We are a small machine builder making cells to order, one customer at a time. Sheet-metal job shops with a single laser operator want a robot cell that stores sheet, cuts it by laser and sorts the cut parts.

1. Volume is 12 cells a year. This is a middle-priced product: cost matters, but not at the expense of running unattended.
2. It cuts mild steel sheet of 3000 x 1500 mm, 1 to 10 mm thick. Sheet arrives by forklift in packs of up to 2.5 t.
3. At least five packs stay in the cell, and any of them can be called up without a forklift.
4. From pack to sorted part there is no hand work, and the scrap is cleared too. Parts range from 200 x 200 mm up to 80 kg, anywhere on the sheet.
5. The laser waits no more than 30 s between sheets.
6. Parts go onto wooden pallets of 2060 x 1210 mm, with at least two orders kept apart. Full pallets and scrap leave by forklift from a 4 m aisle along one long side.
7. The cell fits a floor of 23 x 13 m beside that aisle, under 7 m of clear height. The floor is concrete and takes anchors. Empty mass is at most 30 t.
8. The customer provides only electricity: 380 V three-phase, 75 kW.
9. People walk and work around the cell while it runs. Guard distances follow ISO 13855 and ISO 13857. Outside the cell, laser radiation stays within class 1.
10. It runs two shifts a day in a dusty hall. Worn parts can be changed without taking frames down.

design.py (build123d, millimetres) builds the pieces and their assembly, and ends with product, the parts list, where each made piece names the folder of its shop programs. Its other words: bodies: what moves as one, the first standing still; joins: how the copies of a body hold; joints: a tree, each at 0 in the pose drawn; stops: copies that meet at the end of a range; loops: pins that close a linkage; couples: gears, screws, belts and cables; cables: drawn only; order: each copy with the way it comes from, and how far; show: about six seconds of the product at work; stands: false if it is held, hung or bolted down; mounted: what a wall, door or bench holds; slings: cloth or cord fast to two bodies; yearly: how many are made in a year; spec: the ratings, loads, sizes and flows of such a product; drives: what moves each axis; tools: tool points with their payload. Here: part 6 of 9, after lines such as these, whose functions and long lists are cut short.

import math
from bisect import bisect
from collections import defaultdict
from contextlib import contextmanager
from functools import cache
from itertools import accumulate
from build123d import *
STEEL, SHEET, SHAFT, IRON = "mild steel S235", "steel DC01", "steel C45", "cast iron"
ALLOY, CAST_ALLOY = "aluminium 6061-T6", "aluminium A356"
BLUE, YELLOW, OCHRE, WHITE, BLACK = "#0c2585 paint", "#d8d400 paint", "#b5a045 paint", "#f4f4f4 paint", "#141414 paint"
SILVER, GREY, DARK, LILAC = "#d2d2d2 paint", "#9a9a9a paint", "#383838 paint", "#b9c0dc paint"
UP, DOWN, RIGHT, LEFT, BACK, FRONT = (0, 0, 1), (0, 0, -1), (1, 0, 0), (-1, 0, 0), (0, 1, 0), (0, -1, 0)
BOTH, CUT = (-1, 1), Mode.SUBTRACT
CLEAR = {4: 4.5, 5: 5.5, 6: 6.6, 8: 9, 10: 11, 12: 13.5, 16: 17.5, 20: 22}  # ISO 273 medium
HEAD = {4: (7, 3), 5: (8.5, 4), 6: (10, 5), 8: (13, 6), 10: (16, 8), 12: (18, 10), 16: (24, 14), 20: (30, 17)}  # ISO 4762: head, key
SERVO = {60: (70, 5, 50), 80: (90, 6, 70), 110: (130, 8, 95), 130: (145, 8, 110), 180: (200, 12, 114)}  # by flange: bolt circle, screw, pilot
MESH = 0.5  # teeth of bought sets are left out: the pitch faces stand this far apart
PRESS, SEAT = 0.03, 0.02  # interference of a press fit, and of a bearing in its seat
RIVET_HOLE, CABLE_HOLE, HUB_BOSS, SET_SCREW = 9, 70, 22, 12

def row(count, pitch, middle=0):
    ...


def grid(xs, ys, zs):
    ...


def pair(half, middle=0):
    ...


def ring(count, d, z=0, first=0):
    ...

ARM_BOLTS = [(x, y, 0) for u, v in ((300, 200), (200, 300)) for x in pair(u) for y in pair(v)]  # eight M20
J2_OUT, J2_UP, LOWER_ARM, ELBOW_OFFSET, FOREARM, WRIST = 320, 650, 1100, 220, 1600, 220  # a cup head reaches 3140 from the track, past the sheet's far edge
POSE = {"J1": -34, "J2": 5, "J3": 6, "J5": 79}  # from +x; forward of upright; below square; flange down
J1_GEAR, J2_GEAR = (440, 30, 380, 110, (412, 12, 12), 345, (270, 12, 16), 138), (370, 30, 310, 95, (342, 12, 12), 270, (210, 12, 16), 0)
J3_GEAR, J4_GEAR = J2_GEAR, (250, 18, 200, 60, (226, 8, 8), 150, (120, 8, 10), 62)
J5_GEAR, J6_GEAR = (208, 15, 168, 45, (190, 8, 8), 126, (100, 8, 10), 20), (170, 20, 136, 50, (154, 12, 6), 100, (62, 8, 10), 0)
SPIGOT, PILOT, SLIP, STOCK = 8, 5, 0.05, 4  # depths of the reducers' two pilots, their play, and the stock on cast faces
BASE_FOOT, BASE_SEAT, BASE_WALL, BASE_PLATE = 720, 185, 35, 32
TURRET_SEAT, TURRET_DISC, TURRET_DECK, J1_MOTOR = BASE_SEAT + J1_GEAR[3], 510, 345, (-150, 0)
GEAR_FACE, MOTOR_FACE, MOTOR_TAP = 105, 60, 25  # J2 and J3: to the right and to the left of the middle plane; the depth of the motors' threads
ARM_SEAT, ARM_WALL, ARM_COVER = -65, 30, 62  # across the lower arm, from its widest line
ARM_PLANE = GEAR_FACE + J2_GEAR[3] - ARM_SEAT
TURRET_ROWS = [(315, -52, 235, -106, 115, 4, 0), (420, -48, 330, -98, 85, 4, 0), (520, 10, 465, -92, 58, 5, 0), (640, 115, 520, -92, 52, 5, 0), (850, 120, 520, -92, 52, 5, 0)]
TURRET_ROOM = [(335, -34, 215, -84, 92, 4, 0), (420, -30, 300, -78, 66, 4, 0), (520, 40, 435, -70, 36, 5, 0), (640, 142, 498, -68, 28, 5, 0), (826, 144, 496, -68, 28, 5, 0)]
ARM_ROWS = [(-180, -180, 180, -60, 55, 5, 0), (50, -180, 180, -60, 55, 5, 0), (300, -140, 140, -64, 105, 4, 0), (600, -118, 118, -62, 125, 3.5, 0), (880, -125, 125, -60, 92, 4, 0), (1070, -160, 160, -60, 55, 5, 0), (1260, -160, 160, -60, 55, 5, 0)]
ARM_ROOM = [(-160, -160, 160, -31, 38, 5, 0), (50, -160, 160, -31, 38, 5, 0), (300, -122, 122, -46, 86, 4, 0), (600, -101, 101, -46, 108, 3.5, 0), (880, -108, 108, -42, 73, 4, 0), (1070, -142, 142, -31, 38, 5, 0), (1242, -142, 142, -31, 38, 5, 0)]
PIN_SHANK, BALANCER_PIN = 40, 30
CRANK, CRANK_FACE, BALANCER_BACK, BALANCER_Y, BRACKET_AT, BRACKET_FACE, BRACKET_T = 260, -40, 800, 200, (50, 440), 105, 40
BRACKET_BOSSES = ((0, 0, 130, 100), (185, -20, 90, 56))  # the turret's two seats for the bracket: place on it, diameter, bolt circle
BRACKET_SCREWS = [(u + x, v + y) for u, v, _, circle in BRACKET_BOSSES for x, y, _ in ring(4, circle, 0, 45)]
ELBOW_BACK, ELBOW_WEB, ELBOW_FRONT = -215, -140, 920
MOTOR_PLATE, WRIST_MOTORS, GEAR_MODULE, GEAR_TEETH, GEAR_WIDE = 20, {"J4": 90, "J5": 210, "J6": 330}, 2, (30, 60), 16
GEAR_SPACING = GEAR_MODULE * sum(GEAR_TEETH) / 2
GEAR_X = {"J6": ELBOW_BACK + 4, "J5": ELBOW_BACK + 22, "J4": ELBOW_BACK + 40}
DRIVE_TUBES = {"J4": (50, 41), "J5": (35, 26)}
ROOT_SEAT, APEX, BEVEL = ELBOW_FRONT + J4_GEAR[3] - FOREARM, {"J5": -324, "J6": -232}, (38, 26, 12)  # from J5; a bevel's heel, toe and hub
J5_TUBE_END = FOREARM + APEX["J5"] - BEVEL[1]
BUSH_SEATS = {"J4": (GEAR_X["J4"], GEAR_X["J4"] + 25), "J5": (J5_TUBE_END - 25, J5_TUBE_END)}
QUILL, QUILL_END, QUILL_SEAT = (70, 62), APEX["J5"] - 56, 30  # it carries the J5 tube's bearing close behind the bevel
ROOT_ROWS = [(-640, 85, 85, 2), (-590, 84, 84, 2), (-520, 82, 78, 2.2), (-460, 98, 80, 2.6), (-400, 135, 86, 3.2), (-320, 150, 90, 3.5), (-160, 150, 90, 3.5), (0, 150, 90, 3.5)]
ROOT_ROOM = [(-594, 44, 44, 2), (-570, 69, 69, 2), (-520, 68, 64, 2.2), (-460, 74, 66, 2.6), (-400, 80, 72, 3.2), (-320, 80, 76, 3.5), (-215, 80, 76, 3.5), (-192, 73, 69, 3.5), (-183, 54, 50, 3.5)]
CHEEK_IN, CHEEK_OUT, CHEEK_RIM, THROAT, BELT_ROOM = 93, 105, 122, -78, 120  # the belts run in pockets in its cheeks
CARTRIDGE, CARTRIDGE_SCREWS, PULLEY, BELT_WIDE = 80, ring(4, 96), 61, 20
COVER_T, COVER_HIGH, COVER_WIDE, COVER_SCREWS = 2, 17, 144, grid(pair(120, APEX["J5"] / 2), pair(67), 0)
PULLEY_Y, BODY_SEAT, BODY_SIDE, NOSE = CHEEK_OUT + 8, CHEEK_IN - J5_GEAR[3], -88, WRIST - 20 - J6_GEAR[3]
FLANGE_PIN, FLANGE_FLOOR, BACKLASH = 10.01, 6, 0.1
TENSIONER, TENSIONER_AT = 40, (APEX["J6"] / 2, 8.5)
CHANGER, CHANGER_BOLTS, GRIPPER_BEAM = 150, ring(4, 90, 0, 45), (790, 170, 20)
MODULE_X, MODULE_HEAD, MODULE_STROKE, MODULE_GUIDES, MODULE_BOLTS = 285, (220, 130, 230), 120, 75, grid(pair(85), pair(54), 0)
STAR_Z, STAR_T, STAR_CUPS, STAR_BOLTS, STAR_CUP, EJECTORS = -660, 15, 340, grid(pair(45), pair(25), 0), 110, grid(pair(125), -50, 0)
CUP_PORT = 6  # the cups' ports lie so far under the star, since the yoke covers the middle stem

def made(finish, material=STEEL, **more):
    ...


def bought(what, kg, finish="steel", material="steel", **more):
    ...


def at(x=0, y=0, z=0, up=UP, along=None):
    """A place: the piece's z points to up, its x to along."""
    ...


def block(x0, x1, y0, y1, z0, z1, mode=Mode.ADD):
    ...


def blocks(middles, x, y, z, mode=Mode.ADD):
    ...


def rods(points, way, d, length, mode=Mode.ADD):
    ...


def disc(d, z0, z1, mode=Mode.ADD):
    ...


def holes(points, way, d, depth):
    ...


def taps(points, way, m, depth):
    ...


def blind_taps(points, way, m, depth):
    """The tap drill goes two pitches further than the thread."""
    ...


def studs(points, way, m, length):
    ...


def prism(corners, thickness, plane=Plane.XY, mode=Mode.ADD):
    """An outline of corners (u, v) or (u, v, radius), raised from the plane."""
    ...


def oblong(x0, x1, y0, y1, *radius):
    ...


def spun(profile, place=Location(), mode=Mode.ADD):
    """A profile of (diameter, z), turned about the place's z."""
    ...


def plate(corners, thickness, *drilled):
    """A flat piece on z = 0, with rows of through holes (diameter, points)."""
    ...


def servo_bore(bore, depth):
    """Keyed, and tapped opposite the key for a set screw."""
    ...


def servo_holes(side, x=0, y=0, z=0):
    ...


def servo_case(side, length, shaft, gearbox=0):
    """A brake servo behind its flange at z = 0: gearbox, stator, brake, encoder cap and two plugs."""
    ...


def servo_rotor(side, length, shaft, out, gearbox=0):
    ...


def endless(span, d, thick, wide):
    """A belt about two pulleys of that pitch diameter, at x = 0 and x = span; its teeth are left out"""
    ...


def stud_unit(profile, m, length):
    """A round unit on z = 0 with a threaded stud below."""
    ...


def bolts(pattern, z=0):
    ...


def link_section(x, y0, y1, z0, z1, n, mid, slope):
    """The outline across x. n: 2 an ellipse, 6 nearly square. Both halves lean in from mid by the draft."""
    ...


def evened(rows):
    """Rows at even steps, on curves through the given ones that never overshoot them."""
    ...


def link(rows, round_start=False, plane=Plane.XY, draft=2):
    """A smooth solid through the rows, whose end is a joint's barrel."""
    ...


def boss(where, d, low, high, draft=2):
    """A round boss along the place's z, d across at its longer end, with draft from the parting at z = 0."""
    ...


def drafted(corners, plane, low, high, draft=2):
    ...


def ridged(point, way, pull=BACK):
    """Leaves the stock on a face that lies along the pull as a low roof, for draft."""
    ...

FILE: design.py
def machined(blank, core, setups):
    """A blank less its core, and less what each set-up cuts: (kind, points, size, top, bottom[, the diameter that is open already])."""
    with BuildPart() as piece:
        add(blank)
        if core:
            add(core, mode=CUT)
        for where, cuts in setups:
            for kind, points, d, top, bottom, *_ in cuts:
                tops, way = [tuple((where * Pos(x, y, top)).position) for x, y, *_ in points], tuple(-Plane(where).z_dir)
                if kind == "square":
                    prism(oblong(-d / 2, d / 2, -d / 2, d / 2, 10), top - bottom, Plane(where).offset(bottom), CUT)
                elif kind == "slot":
                    with BuildSketch(Plane(where).offset(bottom)), Locations(((points[0][0] + points[1][0]) / 2, points[0][1])):
                        SlotCenterToCenter(points[1][0] - points[0][0], d)
                    extrude(amount=top - bottom, mode=CUT)
                elif kind == "sink":  # ends in the drill's point
                    for x, y, _ in points:
                        spun([(0, top), (d, top), (d, bottom), (0, bottom - 0.3 * d)], where * Pos(x, y), CUT)
                else:
                    (blind_taps if kind == "tap" else holes)(tops, way, d, top - bottom)
    return piece.part


MIDDLE = [(0, 0)]


def gear_seat(gear, blank_d, open_d, deeper=0):
    """Face, pilot and tapped ring that take a reducer's case."""
    m = gear[4][2]
    return [("mill", MIDDLE, blank_d, 4 * STOCK, 0, open_d), ("mill", MIDDLE, gear[2] + SLIP, 0, -SPIGOT - 2, open_d), ("tap", bolts(gear[4]), m, 0, -2 * m - deeper)]


def motor_seat(blank_d, wall, tapped=MOTOR_TAP, top=STOCK + 1):
    return [("mill", MIDDLE, blank_d, top, 0, 96), ("mill", MIDDLE, SERVO[180][2] + SLIP, 0, -wall, 96), ("tap", servo_holes(180), 12, 0, -tapped)]


def output_seat(gear, blank_d, open_d):
    """Face and pilot that take a reducer's output flange, which seats at z = 0."""
    return [("mill", MIDDLE, blank_d, PILOT + 3 * STOCK, PILOT, open_d), ("mill", MIDDLE, gear[5] + SLIP, PILOT, 0, open_d)]


# ---------------------------------------------------------------- arm: castings
BASE_SETUPS = [
    (at(0, 0, 0, DOWN), [("mill", MIDDLE, 980, STOCK + 1, 0, 440), ("mill", MIDDLE, 320, BASE_WALL - BASE_SEAT + 5, BASE_WALL - BASE_SEAT, 120)]),
    (at(0, 0, BASE_SEAT), [*output_seat(J1_GEAR, 470, 120), ("drill", bolts(J1_GEAR[6]), CLEAR[16], 0, -BASE_WALL),
                           ("mill", ARM_BOLTS, 40, BASE_PLATE - BASE_SEAT + 4, BASE_PLATE - BASE_SEAT, 0), ("drill", ARM_BOLTS, CLEAR[20], BASE_PLATE - BASE_SEAT, -BASE_SEAT)]),
]


@cache
def base_blank():
    top, half = BASE_SEAT + PILOT + STOCK, BASE_FOOT / 2
    with BuildPart() as blank:
        drafted(oblong(-half, half, -half, half, 90), Plane.XY.offset(-STOCK), 0, BASE_PLATE + STOCK + 3)
        spun([(0, 0), (600, 0), (590, BASE_PLATE + 4), (545, BASE_PLATE + 16), (520, 80), (460, top - 20), (440, top), (0, top)])
    return blank.part


@cache
def base_core():
    under, top = BASE_SEAT - BASE_WALL - STOCK, BASE_SEAT + 60
    with BuildPart() as core:
        spun([(0, -60), (490, -60), (500, -STOCK), (480, 70), (430, under - 14), (400, under), (150, under), (138, top), (0, top)])
    return core.part


J2_AT = (J2_OUT, J2_UP)
TURRET_PLANE, CABLE_WINDOW = Plane((0, 0, 0), UP, BACK), (150, 430)
TURRET_UNDER, LIFTING_PAD = TURRET_SEAT - 6, J2_UP + 204  # the pad takes a lifting eye
TURRET_SETUPS = [
    (at(*J1_MOTOR, TURRET_DECK, UP, LEFT), [("square", MIDDLE, 186, 14, 0), ("mill", MIDDLE, SERVO[180][2] + SLIP, 0, TURRET_SEAT + SPIGOT - TURRET_DECK, 0), ("tap", servo_holes(180), 12, 0, -MOTOR_TAP)]),
    (at(J2_OUT, 0, LIFTING_PAD), [("mill", MIDDLE, 100, STOCK + 2, 0, 0), ("tap", MIDDLE, 16, 0, -18)]),
    (at(0, 0, TURRET_SEAT, DOWN), gear_seat(J1_GEAR, J1_GEAR[0] + 6, 60)),
    (at(J2_OUT, -GEAR_FACE, J2_UP, FRONT), [*gear_seat(J2_GEAR, 390, 280), *[("mill", [(u + BRACKET_AT[0] - J2_OUT, v + BRACKET_AT[1] - J2_UP)], d + 6, 12, 0, 0) for u, v, d, _ in BRACKET_BOSSES],
                                            ("tap", [(x + BRACKET_AT[0] - J2_OUT, y + BRACKET_AT[1] - J2_UP) for x, y in BRACKET_SCREWS], 16, 0, -24)]),
    (at(J2_OUT, MOTOR_FACE, J2_UP, BACK), motor_seat(262, 36, 33)),  # tapped through
]


TURRET_FIXINGS = [(at(0, 0, TURRET_DECK), [("fix", [p for p in ring(12, 478) if abs(p[1]) > 100 and p[0] < 150], CLEAR[6], 16, TURRET_UNDER - TURRET_DECK)]),
                  (at(J2_OUT, MOTOR_FACE, J2_UP, BACK), [("fix", ring(8, 150, 0, 22.5), CLEAR[6], STOCK, -50), ("sink", ring(8, 150, 0, 22.5), 22, STOCK, -7)])]


def across(x, z):
    return at(x, 0, z, BACK)


def turret_disc(low, high):
    """The casting lies on the two flats while its J2 faces are milled."""
    disc(TURRET_DISC, low, high)
    blocks(grid(0, pair(TURRET_DISC / 2), (low + high) / 2), TURRET_DISC, 10, high - low, CUT)


@cache
def turret_blank():
    with BuildPart() as blank:
        turret_disc(TURRET_UNDER, TURRET_DECK + 20)
        ridged((0, 0, TURRET_DECK + 10), UP)
        rods([(J2_OUT, 0, J2_UP + 100)], UP, 90, 120)
        ridged((0, 0, LIFTING_PAD + STOCK), UP)
        add(link(TURRET_ROWS, plane=TURRET_PLANE))
        boss(across(*J2_AT), J2_GEAR[0] + 4, -GEAR_FACE - STOCK, 0)
        boss(across(*J2_AT), 250, 0, MOTOR_FACE + STOCK)
        for u, v, d, _ in BRACKET_BOSSES:
            boss(across(BRACKET_AT[0] + u, BRACKET_AT[1] + v), d, -BRACKET_FACE - STOCK, 0)
    return blank.part


@cache
def turret_core():
    with BuildPart() as core:
        turret_disc(TURRET_UNDER - 60, TURRET_UNDER)  # a cover core, which leaves the underside flat
        ridged((0, 0, TURRET_UNDER - 50), DOWN)
        add(link(TURRET_ROOM, plane=TURRET_PLANE))
        boss(across(*J2_AT), 290, -GEAR_FACE - 50, 0)
        boss(across(*J2_AT), 98, 0, MOTOR_FACE + 50)
        boss(across(*CABLE_WINDOW), 70, 0, 140)
        disc(64, TURRET_UNDER, 380)
    return core.part


HUB_HOLE = 256
ARM_HUBS = ((0, J2_GEAR, HUB_HOLE), (LOWER_ARM, J3_GEAR, HUB_HOLE))  # place, reducer, the opening for its screws
ARM_SETUPS = [
    (at(0, 0, ARM_SEAT, DOWN), [*[(kind, [(x, 0)], *more) for x, gear, _ in ARM_HUBS for kind, _, *more in output_seat(gear, gear[5] + 46, 60)],
                                *[("drill", [(x + u, v) for u, v, _ in bolts(gear[6])], CLEAR[16], 0, -ARM_WALL - 6) for x, gear, _ in ARM_HUBS],
                                ("mill", [(0, -CRANK)], 84, ARM_SEAT - CRANK_FACE + 5, ARM_SEAT - CRANK_FACE, 0), ("bore", [(0, -CRANK)], PIN_SHANK, ARM_SEAT - CRANK_FACE, ARM_SEAT - CRANK_FACE - 57, 0)]),
    (at(0, 0, ARM_COVER), [cut for x, gear, hole in ARM_HUBS for cut in (
        ("mill", [(x, 0)], hole + 44, 6 * STOCK, 0, hole - 20), ("mill", [(x, 0)], hole - 14, ARM_SEAT + ARM_WALL - ARM_COVER + 8, ARM_SEAT + ARM_WALL - ARM_COVER, 60),
        ("tap", [(x + u, v) for u, v, _ in ring(4, hole + 20, 0, 45)], 6, 0, -12))]),
]


@cache
def lower_arm_blank():
    with BuildPart() as blank:
        add(link(ARM_ROWS, round_start=True))
        for x, gear, hole in ARM_HUBS:
            boss(Pos(x, 0, 0), gear[5] + 30, ARM_SEAT - PILOT - STOCK, 0)
            boss(Pos(x, 0, 0), hole + 38, 0, ARM_COVER + STOCK)
        drafted([(100, 145, 8), (42, CRANK + 48, 30), (-42, CRANK + 48, 30), (-100, 145, 8)], Plane.XY, CRANK_FACE + 4, 16)
        boss(Pos(0, CRANK, 0), 70, CRANK_FACE - STOCK, 0)
    return blank.part


@cache
def lower_arm_core():
    with BuildPart() as core:
        add(link(ARM_ROOM, round_start=True))
        for x, _, hole in ARM_HUBS:
            boss(Pos(x, 0, 0), hole - 8, 0, ARM_COVER + 60)
            boss(Pos(x, 0, 0), 70, ARM_SEAT - 60, 0)
    return core.part


FOREARM_AXIS = at(0, 0, ELBOW_OFFSET, RIGHT)
PLATE_BOLTS = ring(6, 276, 0, 0)
ELBOW_SETUPS = [
    (at(0, -GEAR_FACE, 0, FRONT), gear_seat(J3_GEAR, J3_GEAR[0] + 16, 270)),
    (at(0, MOTOR_FACE, 0, BACK), motor_seat(238, 36)),
    (at(ELBOW_BACK, 0, ELBOW_OFFSET, LEFT), [("mill", MIDDLE, 310, 3 * STOCK, 0, 230), ("bore", MIDDLE, 80 - PRESS, ELBOW_BACK - ELBOW_WEB + 8, ELBOW_BACK - ELBOW_WEB - 16, 60), ("tap", PLATE_BOLTS, 8, 0, -18)]),
    (at(ELBOW_FRONT, 0, ELBOW_OFFSET, RIGHT), gear_seat(J4_GEAR, 274, 130)),
]


ELBOW_FIXINGS = [(at(ELBOW_WEB, 0, ELBOW_OFFSET, LEFT), [("fix", ring(6, 124), CLEAR[6], 8, -28)])]


@cache
def elbow_blank():
    back, front = ELBOW_BACK - STOCK - 1.8, ELBOW_FRONT + STOCK
    with BuildPart() as blank:
        with BuildSketch(Plane.XZ) as half:
            with BuildLine():
                waist = [(-140, 148, 60), (-85, 120, 140), (380, 118, 1500), (ELBOW_FRONT - 56, 86, 20), (ELBOW_FRONT - 24, 129, 8)]
                Polyline(*[(x, ELBOW_OFFSET + r) for x, r, *_ in (*waist, (front, 129), (front, 0), (back - 1, 0), (back - 1, 148))], close=True)
            make_face()
            for x, r, blend in waist:
                fillet(half.vertices().sort_by_distance((x, ELBOW_OFFSET + r, 0))[0], blend)
        revolve(axis=Axis((0, 0, ELBOW_OFFSET), RIGHT))
        ridged((back, 0, 0), LEFT)
        spun([(0, -GEAR_FACE - STOCK), (J3_GEAR[0] + 4, -GEAR_FACE - STOCK), (J3_GEAR[0] + 12, 0), (J3_GEAR[0] + 8, 10), (250, 34), (228, 40), (226, MOTOR_FACE + STOCK), (0, MOTOR_FACE + STOCK)], across(0, 0))
    return blank.part


@cache
def elbow_core():
    back, front = ELBOW_BACK - 80, ELBOW_FRONT + 80
    with BuildPart() as core:  # along the tube it follows the skin, for an even wall
        spun([(0, back - 3), (250, back), (250, ELBOW_WEB - 12), (236, ELBOW_WEB - 6), (70, ELBOW_WEB - 3), (70, ELBOW_WEB + 22), (200, ELBOW_WEB + 26), (212, -90), (208, 350), (204, 410), (176, 620), (144, ELBOW_FRONT - 60), (144, ELBOW_FRONT + STOCK), (258, ELBOW_FRONT + STOCK), (258, front), (0, front + 4)], FOREARM_AXIS)
        spun([(0, -GEAR_FACE - 10), (J3_GEAR[0] + 54, -GEAR_FACE - 10), (J3_GEAR[0] + 46, -76), (J3_GEAR[0] + 20, -68), (0, -66)], across(0, 0), CUT)  # leaves metal for the reducer's screws
    return core.part


@cache
def elbow_hub_core():
    with BuildPart() as core:
        spun([(0, -GEAR_FACE - 50), (282, -GEAR_FACE - 50), (292, 0), (276, 8), (190, 20), (104, 28), (98, MOTOR_FACE + 50), (0, MOTOR_FACE + 50)], across(0, 0))
        rods([(-J3_GEAR[0] / 2, 0, ELBOW_OFFSET)], RIGHT, 240, J3_GEAR[0], CUT)  # the tube's wall parts it from the wrist's shafts
    return core.part


ROOT_HALF = ROOT_ROWS[-1][2]
ROOT_VENTS = grid((-160, 0), pair(CHEEK_OUT + 8), 0)  # they air and drain the belts' pockets, and hold the fork while its gap is milled
ROOT_CLAMPS, GREASE_PORT = grid(-70, pair(38), 0), (APEX["J5"], 0, 0)  # screws through these hold it while its cheeks are milled


def cheek_setup(s, axis):
    """The cover's seat, the belt's pocket, and in its floor the seats of the cartridges and the reducer's screws."""
    floor, inside, seats = CHEEK_OUT - CHEEK_RIM, CHEEK_IN - CHEEK_RIM, [(APEX[axis], 0), *MIDDLE * (axis == "J6")]
    cuts = [("slot", [(APEX["J5"] - 30, 0), (10, 0)], 170, STOCK + 2, 0, 0), ("slot", [(APEX["J5"], 0), *MIDDLE], BELT_ROOM, 0, floor, 0),
            ("mill", seats[:1], CARTRIDGE + SLIP, floor, -60, 60), ("tap", [(x + u, v) for x, _ in seats for u, v, _ in CARTRIDGE_SCREWS], 6, floor, inside),
            ("tap", COVER_SCREWS, 4, 0, -11), ("tap", [TENSIONER_AT], 8, floor, inside)]
    if axis == "J5":
        cuts += [("drill", bolts(J5_GEAR[6]), CLEAR[10], floor, inside), ("drill", MIDDLE, 24, floor, inside)]
    else:
        cuts += [("mill", MIDDLE, CARTRIDGE + SLIP, floor, inside - 1, 0), ("tap", [GREASE_PORT], 8, floor, floor - 26)]
    return at(0, s * CHEEK_RIM, 0, (0, s, 0)), cuts


ROOT_SETUPS = [
    (at(ROOT_SEAT, 0, 0, LEFT), [*output_seat(J4_GEAR, 186, 46), ("bore", MIDDLE, QUILL[0] - 2 * PRESS, 0, -QUILL_SEAT, 46), ("tap", bolts(J4_GEAR[6]), 10, 0, -17)]),
    *[(at(0, 0, s * ROOT_HALF, (0, 0, s)), [("slot", [(THROAT + 4 * STOCK, 0), (ROOT_HALF, 0)], 2 * CHEEK_IN, 2, -ROOT_HALF - 1, 2 * CHEEK_IN - 4 * STOCK),
                                            ("slot", [(x, -s * (CHEEK_RIM + STOCK + 19)) for x in (APEX["J5"] - 110, ROOT_HALF)], 40, -20, -ROOT_HALF - 1, 30)]) for s in BOTH],  # the gap, and a flat to lie on
    cheek_setup(1, "J5"), cheek_setup(-1, "J6"),
]
ROOT_FIXINGS = [*[(where, [("fix", ROOT_VENTS, CLEAR[6], -10, -ROOT_HALF)]) for where, _ in ROOT_SETUPS[1:3]],
                *[(where, [("fix", points, CLEAR[6], STOCK + 1, CHEEK_IN - CHEEK_RIM - 4 * STOCK), ("sink", points, 17.3, STOCK + 1, CHEEK_OUT - CHEEK_RIM - 5)])
                  for (where, _), points in zip(ROOT_SETUPS[3:], (ROOT_CLAMPS, [*ROOT_CLAMPS, GREASE_PORT]))]]


def fork_sections(rows):
    return [link_section(*r, math.tan(math.radians(2))) for r in evened([(x, -w, w, -h, h, n, 0) for x, w, h, n in rows])]


@cache
def wrist_root_blank():
    sections, gap, high = fork_sections(ROOT_ROWS), CHEEK_IN - STOCK - 2, ROOT_HALF + 10
    arch = sections[-1].edges().sort_by(Axis.Z)[-1]
    with BuildPart() as blank:
        add(Solid.make_loft(sections))
        revolve(Face(Wire([arch, Edge.make_line(arch @ 1, arch @ 0)])), Axis.Y, 180)
        ridged((ROOT_SEAT - PILOT - STOCK - 2, 0, 0), LEFT, UP)
        for s in BOTH:
            ridged((0, s * (CHEEK_RIM + STOCK + 1), 0), (0, s, 0), UP)
        with BuildSketch(), Locations((THROAT + high, 0)):
            SlotCenterToCenter(2 * high, 2 * gap)
        extrude(amount=high, both=True, taper=-2, mode=CUT)
    return blank.part


@cache
def wrist_root_core():
    with BuildPart() as core:
        add(Solid.make_loft(fork_sections(ROOT_ROOM)))
        ridged((ROOT_ROOM[0][0] + 1, 0, 0), LEFT, UP)
        ridged((ROOT_ROOM[-1][0] - 1, 0, 0), RIGHT, UP)
        spun([(0, ROOT_SEAT - 62), (58, ROOT_SEAT - 60), (58, ROOT_ROOM[1][0]), (0, ROOT_ROOM[1][0])], at(0, 0, 0, RIGHT))
        for s, axis in ((1, "J5"), (-1, "J6")):
            spun([(0, 0), (66, 0), (66, CHEEK_RIM + 45), (0, CHEEK_RIM + 47)], at(APEX[axis], 0, 0, (0, s, 0)))
    return core.part


BODY_SETUPS = [
    (at(0, BODY_SIDE, 0, FRONT), [("mill", MIDDLE, 150, STOCK + 1, 0, 70), ("bore", MIDDLE, 100 - PRESS, 0, -10, 70)]),
    (at(0, BODY_SEAT, 0, BACK), [("mill", MIDDLE, J5_GEAR[0] + 12, 40, 0, 100), *gear_seat(J5_GEAR, 0, 100, 2)[1:]]),
    (at(NOSE, 0, 0, RIGHT, UP), gear_seat(J6_GEAR, 182, 80)),
]


@cache
def wrist_body_blank():
    with BuildPart() as blank:
        spun([(0, BODY_SIDE - STOCK), (134, BODY_SIDE - STOCK), (140, BODY_SIDE + 14), (194, -50), (214, 0), (210, BODY_SEAT + STOCK), (0, BODY_SEAT + STOCK)], across(0, 0))
        spun([(0, 20), (130, 22), (172, 110), (172, NOSE + 2 * STOCK), (0, NOSE + 2 * STOCK)], at(0, 0, 0, RIGHT))
        ridged((NOSE + STOCK + 2, 0, 0), RIGHT)
    return blank.part


@cache
def wrist_body_core():
    with BuildPart() as core:
        spun([(0, BODY_SIDE - 40), (86, BODY_SIDE - 40), (90, -66), (124, -50), (130, 0), (124, BODY_SEAT + 50), (0, BODY_SEAT + 50)], across(0, 0))
        spun([(0, 30), (82, 32), (82, 114), (108, 130), (108, NOSE + 50), (0, NOSE + 52)], at(0, 0, 0, RIGHT))
    return core.part


@made(BLACK, IRON)
def make_arm_base():
    return machined(base_blank(), base_core(), BASE_SETUPS)


@made(WHITE, IRON)
def make_turret():
    return machined(turret_blank(), turret_core(), TURRET_SETUPS + TURRET_FIXINGS)


@made(WHITE, IRON)
def make_lower_arm():
    return machined(lower_arm_blank(), lower_arm_core(), ARM_SETUPS)


@made(WHITE, CAST_ALLOY)
def make_elbow_housing():
    return machined(elbow_blank(), [elbow_core(), elbow_hub_core()], ELBOW_SETUPS + ELBOW_FIXINGS)


@made(WHITE, CAST_ALLOY)
def make_wrist_root():
    return machined(wrist_root_blank(), wrist_root_core(), ROOT_SETUPS + ROOT_FIXINGS)


@made(WHITE, CAST_ALLOY)
def make_wrist_body():
    return machined(wrist_body_blank(), wrist_body_core(), BODY_SETUPS)


# ---------------------------------------------------------------- arm: reducers and motors
def reducer_case(gear):
    """Seats at z = 0, with its spigot below and the output toward +z."""
    flange, thick, spigot, high, ring_bolts, output = gear[:6]
    with BuildPart() as piece:
        spun([(output + 0.2, -SPIGOT), (spigot, -SPIGOT), (spigot, 0), (flange, 0), (flange, thick), (spigot, thick), (spigot, high - PILOT - 3), (output + 0.2, high - PILOT - 3)])
        disc(output + 13, 5.9, high - 15.9, CUT)  # its own pair of angular-contact bearings, and the lip seal
        holes(bolts(ring_bolts), UP, CLEAR[ring_bolts[2]], thick)
    return piece.part


def reducer_output(gear, sun=0, through=False, deeper=0):
    """The carrier, with the three spur gears round the input pinion, or with a centre gear round its bore."""
    high, output, (_, _, m), bore = gear[3], gear[5], gear[6], gear[7]
    with BuildPart() as piece:
        disc(output, 4, high)
        disc(output + 12, 6, high - 16)
        if sun > 0:
            spur = 0.3 * output
            rods(ring(3, sun + spur + 2 * MESH, 2 - SPIGOT), UP, spur, SPIGOT + 2)
        elif sun:
            disc(-sun, 2 - SPIGOT, 4)
        if bore:
            disc(bore + 0.1, -SPIGOT, high, CUT)
        if through:
            holes(bolts(gear[6]), UP, CLEAR[m], high)
            holes(bolts(gear[6]), UP, HEAD[m][0] + 1, 20)
        else:
            taps(bolts(gear[6], high), DOWN, m, 2 * m + deeper)
    return piece.part


def reducer_input(sun, length, bore):
    """The input pinion on its sleeve, which goes on the motor's shaft at z = 0."""
    with BuildPart() as piece:
        spun([(0, 0), (bore + 2 * SET_SCREW, 0), (bore + 2 * SET_SCREW, length - 14), (sun, length - 12), (sun, length), (0, length)])
        servo_bore(bore, min(length - 18, 60))
    return piece.part


J1_UNIT, J2_UNIT = "hollow cycloidal reducer 320C, 210 to 1, 3140 N m, peak 7840", "cycloidal reducer 500N, 193 to 1, 4900 N m, peak 12250"
J4_UNIT = "hollow cycloidal reducer 100C, 65 to 1, 980 N m, peak 2450"
J5_UNIT, J6_UNIT = "cycloidal reducer 100N, 65 to 1, 1000 N m, peak 2500", "cycloidal reducer 170, 41 to 1, 500 N m, peak 1230"
ARM_SERVO = "brake servo 5.5 kW 380 V 1800 rpm (4000 at most) 29 N m, multi-turn absolute encoder, brake 48 N m"
WRIST_SERVO = "brake servo 2 kW 380 V 2400 rpm (4500 at most) 8 N m, multi-turn absolute encoder, brake 12 N m"
SUN, SLEEVE_GAP = 40, 6


@bought(J1_UNIT, 30, BLACK)
def make_j1_reducer_case():
    return reducer_case(J1_GEAR)


@bought(J1_UNIT, 52)
def make_j1_reducer_output():
    return reducer_output(J1_GEAR, 2 * (J1_MOTOR[0] + SUN / 2 + MESH))


@bought(J1_UNIT, 0.4)
def make_j1_input_gear():
    return reducer_input(SUN, TURRET_DECK - TURRET_SEAT + 3 - SLEEVE_GAP, 35)


@bought(J2_UNIT, 19, DARK)
def make_j2_reducer_case():
    """J3 has the same reducer: the second copies of its three parts, and of its cover."""
    return reducer_case(J2_GEAR)


@bought(J2_UNIT, 39)
def make_j2_reducer_output():
    return reducer_output(J2_GEAR, SUN)


@bought(J2_UNIT, 2)
def make_j2_input_gear():
    return reducer_input(SUN, GEAR_FACE + MOTOR_FACE + 3 - SLEEVE_GAP, 35)


@bought(J4_UNIT, 8.5, WHITE)
def make_j4_reducer_case():
    return reducer_case(J4_GEAR)


@bought(J4_UNIT, 6)
def make_j4_reducer_output():
    return reducer_output(J4_GEAR, through=True)


@bought(J4_UNIT, 0.6)
def make_j4_input_gear():
    with BuildPart() as piece:
        tube, bore = DRIVE_TUBES["J4"]
        spun([(tube - PRESS, -25), (J4_GEAR[7], -25), (J4_GEAR[7], 45), (bore, 45), (bore, 5), (tube - PRESS, 5)])
    return piece.part


@bought(J5_UNIT, 4.5, DARK)
def make_j5_reducer_case():
    return reducer_case(J5_GEAR)


@bought(J5_UNIT, 4)
def make_j5_reducer_output():
    return reducer_output(J5_GEAR, 20, deeper=5)


@bought(J5_UNIT, 0.28)
def make_j5_input_gear():
    with BuildPart() as piece:
        disc(20, 2 - SPIGOT, PULLEY_Y + BELT_WIDE + 3 - BODY_SEAT)
    return piece.part


@bought(J6_UNIT, 3.2, DARK)
def make_j6_reducer_case():
    return reducer_case(J6_GEAR)


@bought(J6_UNIT, 3)
def make_j6_reducer_output():
    return reducer_output(J6_GEAR, 20)


@bought(J6_UNIT, 0.3)
def make_j6_input_gear():
    """It runs in a pair of the reducer's own bearings, which are left out"""
    with BuildPart() as piece:
        disc(20, BEVEL[1] - NOSE, 3.9)
    return piece.part


@bought(ARM_SERVO, 21, BLACK)
def make_arm_servo():
    return servo_case(180, 240, 35)


@bought(ARM_SERVO, 8)
def make_arm_servo_rotor():
    return servo_rotor(180, 240, 35, 34)


@bought(WRIST_SERVO, 7.8, BLACK)
def make_wrist_servo():
    return servo_case(110, 205, 20)


@bought(WRIST_SERVO, 2.7)
def make_wrist_servo_rotor():
    return servo_rotor(110, 205, 20, GEAR_X["J4"] + GEAR_WIDE - ELBOW_BACK + MOTOR_PLATE)


def bearing_ring(bore, outside, wide, outer):
    middle = (bore + outside) / 2
    with BuildPart() as piece:
        race = [(middle + 0.1 * outer, 0), (middle + 0.1 * outer, wide / 3 - 0.05 * outer), (middle + 3 + outer, wide / 3 - 0.05 * outer)]
        edge = outside if outer else bore
        spun([(edge, 0), *race, *[(d, wide - z) for d, z in race[::-1]], (edge, wide)])
    return piece.part


@bought("ball bearing 6010-2RS, 50 x 80 x 16", 0.14)
def make_j4_bearing_outer():
    return bearing_ring(50, 80, 16, True)


@bought("ball bearing 6010-2RS, 50 x 80 x 16", 0.12)
def make_j4_bearing_inner():
    return bearing_ring(50, 80, 16, False)


@bought("ball bearing 6007-2RS, 35 x 62 x 14", 0.08)
def make_j5_bearing_outer():
    return bearing_ring(35, 62, 14, True)


@bought("ball bearing 6007-2RS, 35 x 62 x 14", 0.07)
def make_j5_bearing_inner():
    return bearing_ring(35, 62, 14, False)


@bought("ball bearing 6004-2RS, 20 x 42 x 12", 0.04)
def make_j6_bearing_outer():
    return bearing_ring(20, 42, 12, True)


@bought("ball bearing 6004-2RS, 20 x 42 x 12", 0.03)
def make_j6_bearing_inner():
    return bearing_ring(20, 42, 12, False)


@bought("double-row angular-contact bearing 3204-2RS, 20 x 47 x 20.6", 0.09)
def make_cartridge_bearing_outer():
    return bearing_ring(20, 47, 20.6, True)


@bought("double-row angular-contact bearing 3204-2RS, 20 x 47 x 20.6", 0.07)
def make_cartridge_bearing_inner():
    return bearing_ring(20, 47, 20.6, False)


@bought("thin-section ball bearing 6816-2RS, 80 x 100 x 10", 0.08)
def make_wrist_bearing_outer():
    return bearing_ring(CARTRIDGE, 100, 10, True)


@bought("thin-section ball bearing 6816-2RS, 80 x 100 x 10", 0.07)
def make_wrist_bearing_inner():
    return bearing_ring(CARTRIDGE, 100, 10, False)


def bevel(bore):
    """Its apex is the origin."""
    heel, toe, boss_long = BEVEL
    with BuildPart() as piece:
        spun([(bore, toe), (2 * toe - MESH, toe), (2 * heel - MESH, heel), (56, heel + 1), (56, heel + boss_long), (bore, heel + boss_long)])
    return piece.part


BEVEL_SET = "spiral bevel gearbox set 1 to 1, module 2.5, lapped"


@bought(BEVEL_SET, 0.45)
def make_bevel_gear():
    return bevel(20 - PRESS)


@bought(BEVEL_SET, 0.33)
def make_hollow_bevel_gear():
    return bevel(DRIVE_TUBES["J5"][0] - PRESS)


@bought("timing pulley 8M, 24 teeth, flanged, bore 20", 0.45)
def make_wrist_pulley():
    with BuildPart() as piece:
        disc(PULLEY - 4, 0, BELT_WIDE)
        rods(grid(0, 0, [-2, BELT_WIDE]), UP, PULLEY + 8, 2)
        disc(20 - PRESS, -2, BELT_WIDE + 2, CUT)
    return piece.part


@bought("timing belt 8M, 20 wide, 840 long", 0.09, "black rubber", "rubber")
def make_j5_belt():
    return endless(-APEX["J5"], PULLEY, 4, BELT_WIDE - 0.4)


@bought("timing belt 8M, 20 wide, 656 long", 0.07, "black rubber", "rubber")
def make_j6_belt():
    return endless(-APEX["J6"], PULLEY, 4, BELT_WIDE - 0.4)


@bought("eccentric belt tensioner 40 x 20, on a sealed bearing and stud M8", 0.2)
def make_belt_tensioner():
    low = PULLEY_Y - CHEEK_OUT
    return stud_unit([(18, 0), (18, low), (TENSIONER, low), (TENSIONER, low + BELT_WIDE)], 8, 11)


@bought("ground shaft 20 h6, cut to length", 3.9)
def make_j6_shaft():
    with BuildPart() as piece:
        disc(20, ELBOW_BACK - MOTOR_PLATE, FOREARM + APEX["J6"] - BEVEL[1])
    return piece.part


BALANCER = "hydropneumatic balancer 100 x 260, pulls 19 kN"
BALANCER_LENGTH = math.hypot(BALANCER_BACK - CRANK * math.cos(math.radians(POSE["J2"])), CRANK * math.sin(math.radians(POSE["J2"])))


def balancer_eye(x):
    rods([(x, 0, -16)], UP, 64, 32)
    holes([(x, 0, -16)], UP, BALANCER_PIN + 0.1, 32)


@bought(BALANCER, 15, DARK)
def make_balancer_cylinder():
    with BuildPart() as piece:
        block(20, 60, -20, 20, -16, 16)
        balancer_eye(0)
        rods([(55, 0, 0)], RIGHT, 100, 385)
        holes([(80, 0, 0)], RIGHT, 70.1, 330)
        holes([(400, 0, 0)], RIGHT, 28.1, 40)
    return piece.part


@bought(BALANCER, 3.4, "chrome")
def make_balancer_rod():
    with BuildPart() as piece:
        rods([(95, 0, 0)], RIGHT, 70, 30)
        rods([(95, 0, 0)], RIGHT, 28, BALANCER_LENGTH - 120)
        balancer_eye(BALANCER_LENGTH)
    return piece.part

# ---------------------------------------------------------------- arm: cut and turned pieces
@made(WHITE, "structural steel S355")
def make_balancer_bracket():
    """It grips the turret's two seats by friction: the faces are bare and dry, and the screws are tightened to 280 N m."""
    x, z = J2_OUT - BALANCER_BACK - BRACKET_AT[0], J2_UP - BRACKET_AT[1]
    nose, brow = (v + 48 for v in BRACKET_BOSSES[1][:2])
    return plate([(nose, -70, 30), (nose, brow, 30), (130, brow, 60), (70, 70, 30), (x + 20, z + 55, 40), (x - 55, z + 20, 30), (x - 30, z - 60, 40), (-60, -70, 60)], BRACKET_T, (CLEAR[16], BRACKET_SCREWS), (PIN_SHANK, [(x, z)]))


def balancer_pin(shank, shoulder):
    """Pressed into its lug below z = 0; the eye runs beyond the shoulder, under a washer."""
    d, end = PIN_SHANK + PRESS, shoulder + 32.4
    with BuildPart() as piece:
        spun([(0, -shank), (d - 2, -shank), (d, 1 - shank), (d, 0), (50, 0), (50, shoulder), (BALANCER_PIN, shoulder), (BALANCER_PIN, end - 1), (BALANCER_PIN - 2, end), (0, end)])
        blind_taps([(0, 0, end)], DOWN, 10, 20)
    return piece.part


@made("steel", "alloy steel 42CrMo4")
def make_rear_balancer_pin():
    return balancer_pin(BRACKET_T, BALANCER_Y - BRACKET_FACE - BRACKET_T - 16.2)


@made("steel", "alloy steel 42CrMo4")
def make_crank_pin():
    return balancer_pin(50, ARM_PLANE + CRANK_FACE - BALANCER_Y - 16.2)


@bought("large washer ISO 7094, 11 x 40 x 4", 0.035, "zinc steel")
def make_pin_washer():
    with BuildPart() as piece:
        spun([(11, 0), (40, 0), (40, 4), (11, 4)])
    return piece.part


def round_plate(d, thickness, *drilled):
    with BuildPart() as piece:
        disc(d, 0, thickness)
        for size, points in drilled:
            holes([(*p[:2], 0) for p in points], UP, size, thickness)
    return piece.part


@made(GREY, SHEET)
def make_j2_cover():
    return round_plate(HUB_HOLE + 38, 3, (CLEAR[6], ring(4, HUB_HOLE + 20, 0, 45)))


def motor_place(axis):
    return Rot(0, 0, WRIST_MOTORS[axis]) * Pos(GEAR_SPACING, 0, 0)


PLATE_SETUPS = [(at(0, 0, MOTOR_PLATE), [
    *[("mill", [tuple(motor_place(axis).position)], SERVO[110][2] + SLIP, 0, -MOTOR_PLATE, 0) for axis in WRIST_MOTORS],
    ("tap", [tuple((motor_place(axis) * Pos(*p)).position) for axis in WRIST_MOTORS for p in servo_holes(110)], 8, 0, -MOTOR_PLATE), ("mill", MIDDLE, 34, 0, -MOTOR_PLATE, 0), ("bore", MIDDLE, 42 - SEAT, 0, -12, 34), ("drill", PLATE_BOLTS, CLEAR[8], 0, -MOTOR_PLATE)])]


@cache
def motor_plate_blank():
    return round_plate(310, MOTOR_PLATE)


@made(BLACK, ALLOY)
def make_wrist_motor_plate():
    return machined(motor_plate_blank(), None, PLATE_SETUPS)


def spur_gear(teeth, bore):
    """Involute teeth of 20 degrees, one of them on +x."""
    pitch_r = GEAR_MODULE * teeth / 2
    base, root, tip = pitch_r * math.cos(math.radians(20)), pitch_r - 1.25 * GEAR_MODULE, pitch_r + GEAR_MODULE

    def flank(r, s, k):
        unrolled = [math.tan(a) - a for a in (math.radians(20), math.acos(min(base / r, 1)))]
        a = 2 * math.pi * k / teeth + s * ((math.pi * GEAR_MODULE / 2 - BACKLASH) / (2 * pitch_r) + unrolled[0] - unrolled[1])
        return r * math.cos(a), r * math.sin(a)

    with BuildPart() as piece:
        with BuildSketch():
            with BuildLine():
                for k in range(teeth):
                    ThreePointArc(flank(root, -1, k), flank(pitch_r, -1, k), flank(tip, -1, k))
                    Line(flank(tip, -1, k), flank(tip, 1, k))
                    ThreePointArc(flank(tip, 1, k), flank(pitch_r, 1, k), flank(root, 1, k))
                    Line(flank(root, 1, k), flank(root, -1, k + 1))
            make_face()
            Circle(bore / 2, mode=CUT)
        extrude(amount=GEAR_WIDE)
    return piece.part


@made("steel", "alloy steel 42CrMo4")
def make_wrist_pinion():
    return spur_gear(GEAR_TEETH[0], 20 - PRESS)


@made("steel", "alloy steel 42CrMo4")
def make_j4_gear():
    return spur_gear(GEAR_TEETH[1], DRIVE_TUBES["J4"][0] - PRESS)


@made("steel", "alloy steel 42CrMo4")
def make_j5_gear():
    return spur_gear(GEAR_TEETH[1], DRIVE_TUBES["J5"][0] - PRESS)


@made("steel", "alloy steel 42CrMo4")
def make_j6_gear():
    return spur_gear(GEAR_TEETH[1], 20 - PRESS)


def drive_tube(axis, end):
    """Cold-drawn tube, ground outside and in the seat of its bush."""
    outside, bore = DRIVE_TUBES[axis]
    with BuildPart() as piece:
        disc(outside, GEAR_X[axis], end)
        disc(bore - 0.4, GEAR_X[axis], end, CUT)
        disc(bore, *BUSH_SEATS[axis], CUT)
    return piece.part


@made("steel", SHAFT)
def make_j4_tube():
    return drive_tube("J4", ELBOW_FRONT + 5)


@made("steel", SHAFT)
def make_j5_tube():
    return drive_tube("J5", J5_TUBE_END)


def shaft_bush(shaft, seat):
    with BuildPart() as piece:
        spun([(shaft + 0.06, 0), (seat + PRESS, 0), (seat + PRESS, 24), (seat - 1, 25), (shaft + 0.06, 25)])
    return piece.part


@made("bronze", "phosphor bronze")
def make_j5_tube_bush():
    return shaft_bush(DRIVE_TUBES["J5"][0], DRIVE_TUBES["J4"][1])


@made("bronze", "phosphor bronze")
def make_j6_shaft_bush():
    return shaft_bush(20, DRIVE_TUBES["J5"][1])


@made("bronze", "phosphor bronze")
def make_steady_bush():
    """It sits on the middle of the J6 shaft, just clear of the J5 tube's raw bore, which catches it if the shaft starts to whirl."""
    outside = DRIVE_TUBES["J5"][1] - 1
    with BuildPart() as piece:
        spun([(20 - PRESS, 0), (outside, 0), (outside, 24), (outside - 1, 25), (20 - PRESS, 25)])
    return piece.part


@made("steel", SHAFT)
def make_quill():
    outside, seat = QUILL
    with BuildPart() as piece:
        disc(outside, ROOT_SEAT, QUILL_END)
        disc(seat - 0.4, ROOT_SEAT, QUILL_END, CUT)
        disc(seat - SEAT, QUILL_END - 14, QUILL_END, CUT)
    return piece.part


CARTRIDGE_NOSE, CARTRIDGE_SEAT = BEVEL[0] + BEVEL[2] + 2, 74.4


@made("steel", SHAFT)
def make_bearing_cartridge():
    """Along z from the bevel's apex."""
    with BuildPart() as piece:
        spun([(36, CARTRIDGE_NOSE), (CARTRIDGE - 2, CARTRIDGE_NOSE), (CARTRIDGE, CARTRIDGE_NOSE + 1), (CARTRIDGE, CHEEK_OUT), (110, CHEEK_OUT), (110, CHEEK_OUT + 5), (49, CHEEK_OUT + 5), (49, 96), (47 - 2 * SEAT, 95), (47 - 2 * SEAT, CARTRIDGE_SEAT), (36, CARTRIDGE_SEAT)])
        holes([(x, y, CHEEK_OUT) for x, y, _ in CARTRIDGE_SCREWS], UP, CLEAR[6], 5)
    return piece.part


@made("steel", SHAFT)
def make_cross_shaft():
    with BuildPart() as piece:
        d, shoulder, end = 20 + SEAT, BEVEL[0] + BEVEL[2], PULLEY_Y + BELT_WIDE + 3
        spun([(0, BEVEL[1]), (19, BEVEL[1]), (d, BEVEL[1] + 1), (d, shoulder), (26, shoulder), (26, CARTRIDGE_SEAT), (d, CARTRIDGE_SEAT), (d, end - 1), (19, end), (0, end)])
    return piece.part


def belt_cover_form(grow):
    with BuildSketch() as sketch, Locations((APEX["J5"] / 2, 0)):
        SlotCenterToCenter(-APEX["J5"], BELT_ROOM + 2 * math.sqrt(2) * grow)
    with BuildPart() as dome:
        extrude(sketch.sketch, COVER_HIGH + grow, taper=45)
        fillet(dome.edges().group_by(Axis.Z)[-1], 20 + grow)
    return dome.part


@made("white plastic", "ABS")
def make_belt_cover():
    with BuildPart() as piece:
        with BuildSketch(), Locations((APEX["J5"] / 2, 0)):
            SlotCenterToCenter(-APEX["J5"], COVER_WIDE)
        extrude(amount=COVER_T)
        add(belt_cover_form(COVER_T))
        add(belt_cover_form(0), mode=CUT)
        holes(COVER_SCREWS, UP, CLEAR[5], COVER_T)
    return piece.part


@made("steel", SHAFT)
def make_tool_flange():
    with BuildPart() as piece:  # ISO 9409-1-125-6-M10
        spun([(26, 0), (160, 0), (160, 19), (158, 20), (80, 20), (80, FLANGE_FLOOR), (26, FLANGE_FLOOR)])
        holes(bolts(J6_GEAR[6]), UP, CLEAR[10], FLANGE_FLOOR)
        taps(ring(6, 125, 20), DOWN, 10, 20)
        holes(ring(1, 125, 20, 30), DOWN, FLANGE_PIN, 20)
    return piece.part


# ---------------------------------------------------------------- gripper
@bought("pneumatic tool changer, 150 kg, ISO 9409-1-125, with air and signal ports", 7, "#c8c4bc paint", "aluminium")
def make_tool_changer():
    with BuildPart() as piece:
        half = -CHANGER / 2
        spun([(0, 3), (79.95, 3), (79.95, 0), (160, 0), (160, half + 4), (150, half + 3), (150, half - 3), (160, half - 4), (160, -CHANGER), (0, -CHANGER)])
        blocks(grid(0, pair(90), [half + 35, half - 35]), 60, 40, 50)
        rods(ring(1, 125, 0, -30), UP, 9.98, 8)  # a diamond pin clocks it, and leaves the centring to the pilot
        blocks([Rot(0, 0, -30) * Pos(x, 0, 4) for x in pair(5, 125 / 2)], 3, 12, 8, CUT)
        holes(ring(6, 125), DOWN, CLEAR[10], 20)
        holes(ring(6, 125, -20), DOWN, 17, CHANGER)
        taps([(x, y, -CHANGER) for x, y, _ in CHANGER_BOLTS], UP, 10, 22)
    return piece.part


@made("aluminium", ALLOY)
def make_gripper_beam():
    x, y, inner = GRIPPER_BEAM[0] / 2, GRIPPER_BEAM[1] / 2, MODULE_X - MODULE_GUIDES - 26
    half = [(x, -y, 15), (x, -42), (inner, -42, 15), (inner, 42, 15), (x, 42), (x, y, 15)]
    seats = [(s * MODULE_X + u, v) for s in BOTH for u, v, _ in MODULE_BOLTS]
    return plate([*half, *[(-u, -v, *r) for u, v, *r in half]], GRIPPER_BEAM[2], (CLEAR[10], CHANGER_BOLTS), (CLEAR[8], seats), (8, EJECTORS))


MODULE, MODULE_END = "guided air cylinder 63 x 120, 6 bar, with rod lock and reed switches", STAR_Z + CHANGER + 25 + MODULE_STROKE + 2


@bought(MODULE, 13, LILAC, "aluminium")
def make_gripper_cylinder():
    """Its head stands on z = 0."""
    x, y, z = MODULE_HEAD
    with BuildPart() as piece:
        prism(oblong(-x / 2, x / 2, -y / 2, y / 2, 10), z - 30)
        prism(oblong(-x / 2 - 30, x / 2 + 30, -y / 2, y / 2, 20), 30, Plane.XY.offset(z - 30))
        prism(oblong(-40, 40, -40, 40, 10), -MODULE_END, Plane.XY.offset(MODULE_END))
        rods(grid(pair(MODULE_GUIDES), 0, 0), DOWN, 48, -MODULE_END)
        block(-MODULE_GUIDES, MODULE_GUIDES, -20, 20, MODULE_END, MODULE_END + 30)
        holes(grid(row(3, MODULE_GUIDES), 0, MODULE_END), UP, 25.1, z - 40 - MODULE_END)
        disc(63.1, MODULE_END + 39.9, MODULE_END + 70.1 + MODULE_STROKE, CUT)
        taps(MODULE_BOLTS, UP, 8, 18)
    return piece.part


@bought(MODULE, 6.5, "chrome")
def make_gripper_yoke():
    low = STAR_Z + CHANGER
    with BuildPart() as piece:
        prism(oblong(-100, 100, -40, 40, 15), 25, Plane.XY.offset(low))
        rods(grid(pair(MODULE_GUIDES), 0, low), UP, 25, 500)
        disc(25, low, MODULE_END + 40)
        disc(63, MODULE_END + 40, MODULE_END + 70)
        taps([(x, y, low) for x, y, _ in STAR_BOLTS], UP, 8, 18)
    return piece.part


@made(LILAC, ALLOY)
def make_cup_star():
    tip, corners = STAR_CUPS / 2 + 32, []
    for k in range(6):
        arm = [Vector(u, v).rotate(Axis.Z, 60 * k) for u, v in ((tip, -32), (tip, 32), (100, 100 * math.tan(math.radians(30))))]
        corners += [(p.X, p.Y, 20) for p in arm]
    return plate(corners, STAR_T, (CLEAR[8], STAR_BOLTS), (12, [(0, 0), *ring(6, STAR_CUPS)]))


@bought("vacuum suction cup 100 mm, bellows, nitrile, on a sprung stem M12, with a side port", 0.3, "black rubber", "steel")
def make_gripper_cup():
    bellows = [(70, STAR_CUP - 40), (96, STAR_CUP - 30), (70, STAR_CUP - 18), (100, STAR_CUP - 2), (100, STAR_CUP), (94, STAR_CUP), (60, STAR_CUP - 14)]
    with BuildPart() as piece:
        spun([(0, 0), (30, 0), (30, 12), (20, 12), (20, STAR_CUP - 48), *bellows, (0, STAR_CUP - 14)])
        studs([(0, 0, 0)], DOWN, 12, STAR_T)
        disc(6, 2, STAR_CUP, CUT)
        holes([(0, 0, CUP_PORT)], RIGHT, 5, 15)
    return piece.part


@bought("vacuum ejector for two zones, each with 24 V valve, check valve and vacuum switch, stud M8", 0.45, "#0a1c9a plastic", "aluminium")
def make_ejector():
    with BuildPart() as piece:
        prism(oblong(-35, 35, -25, 25, 6), 70)
        studs([(0, 0, 0)], DOWN, 8, 14)
    return piece.part
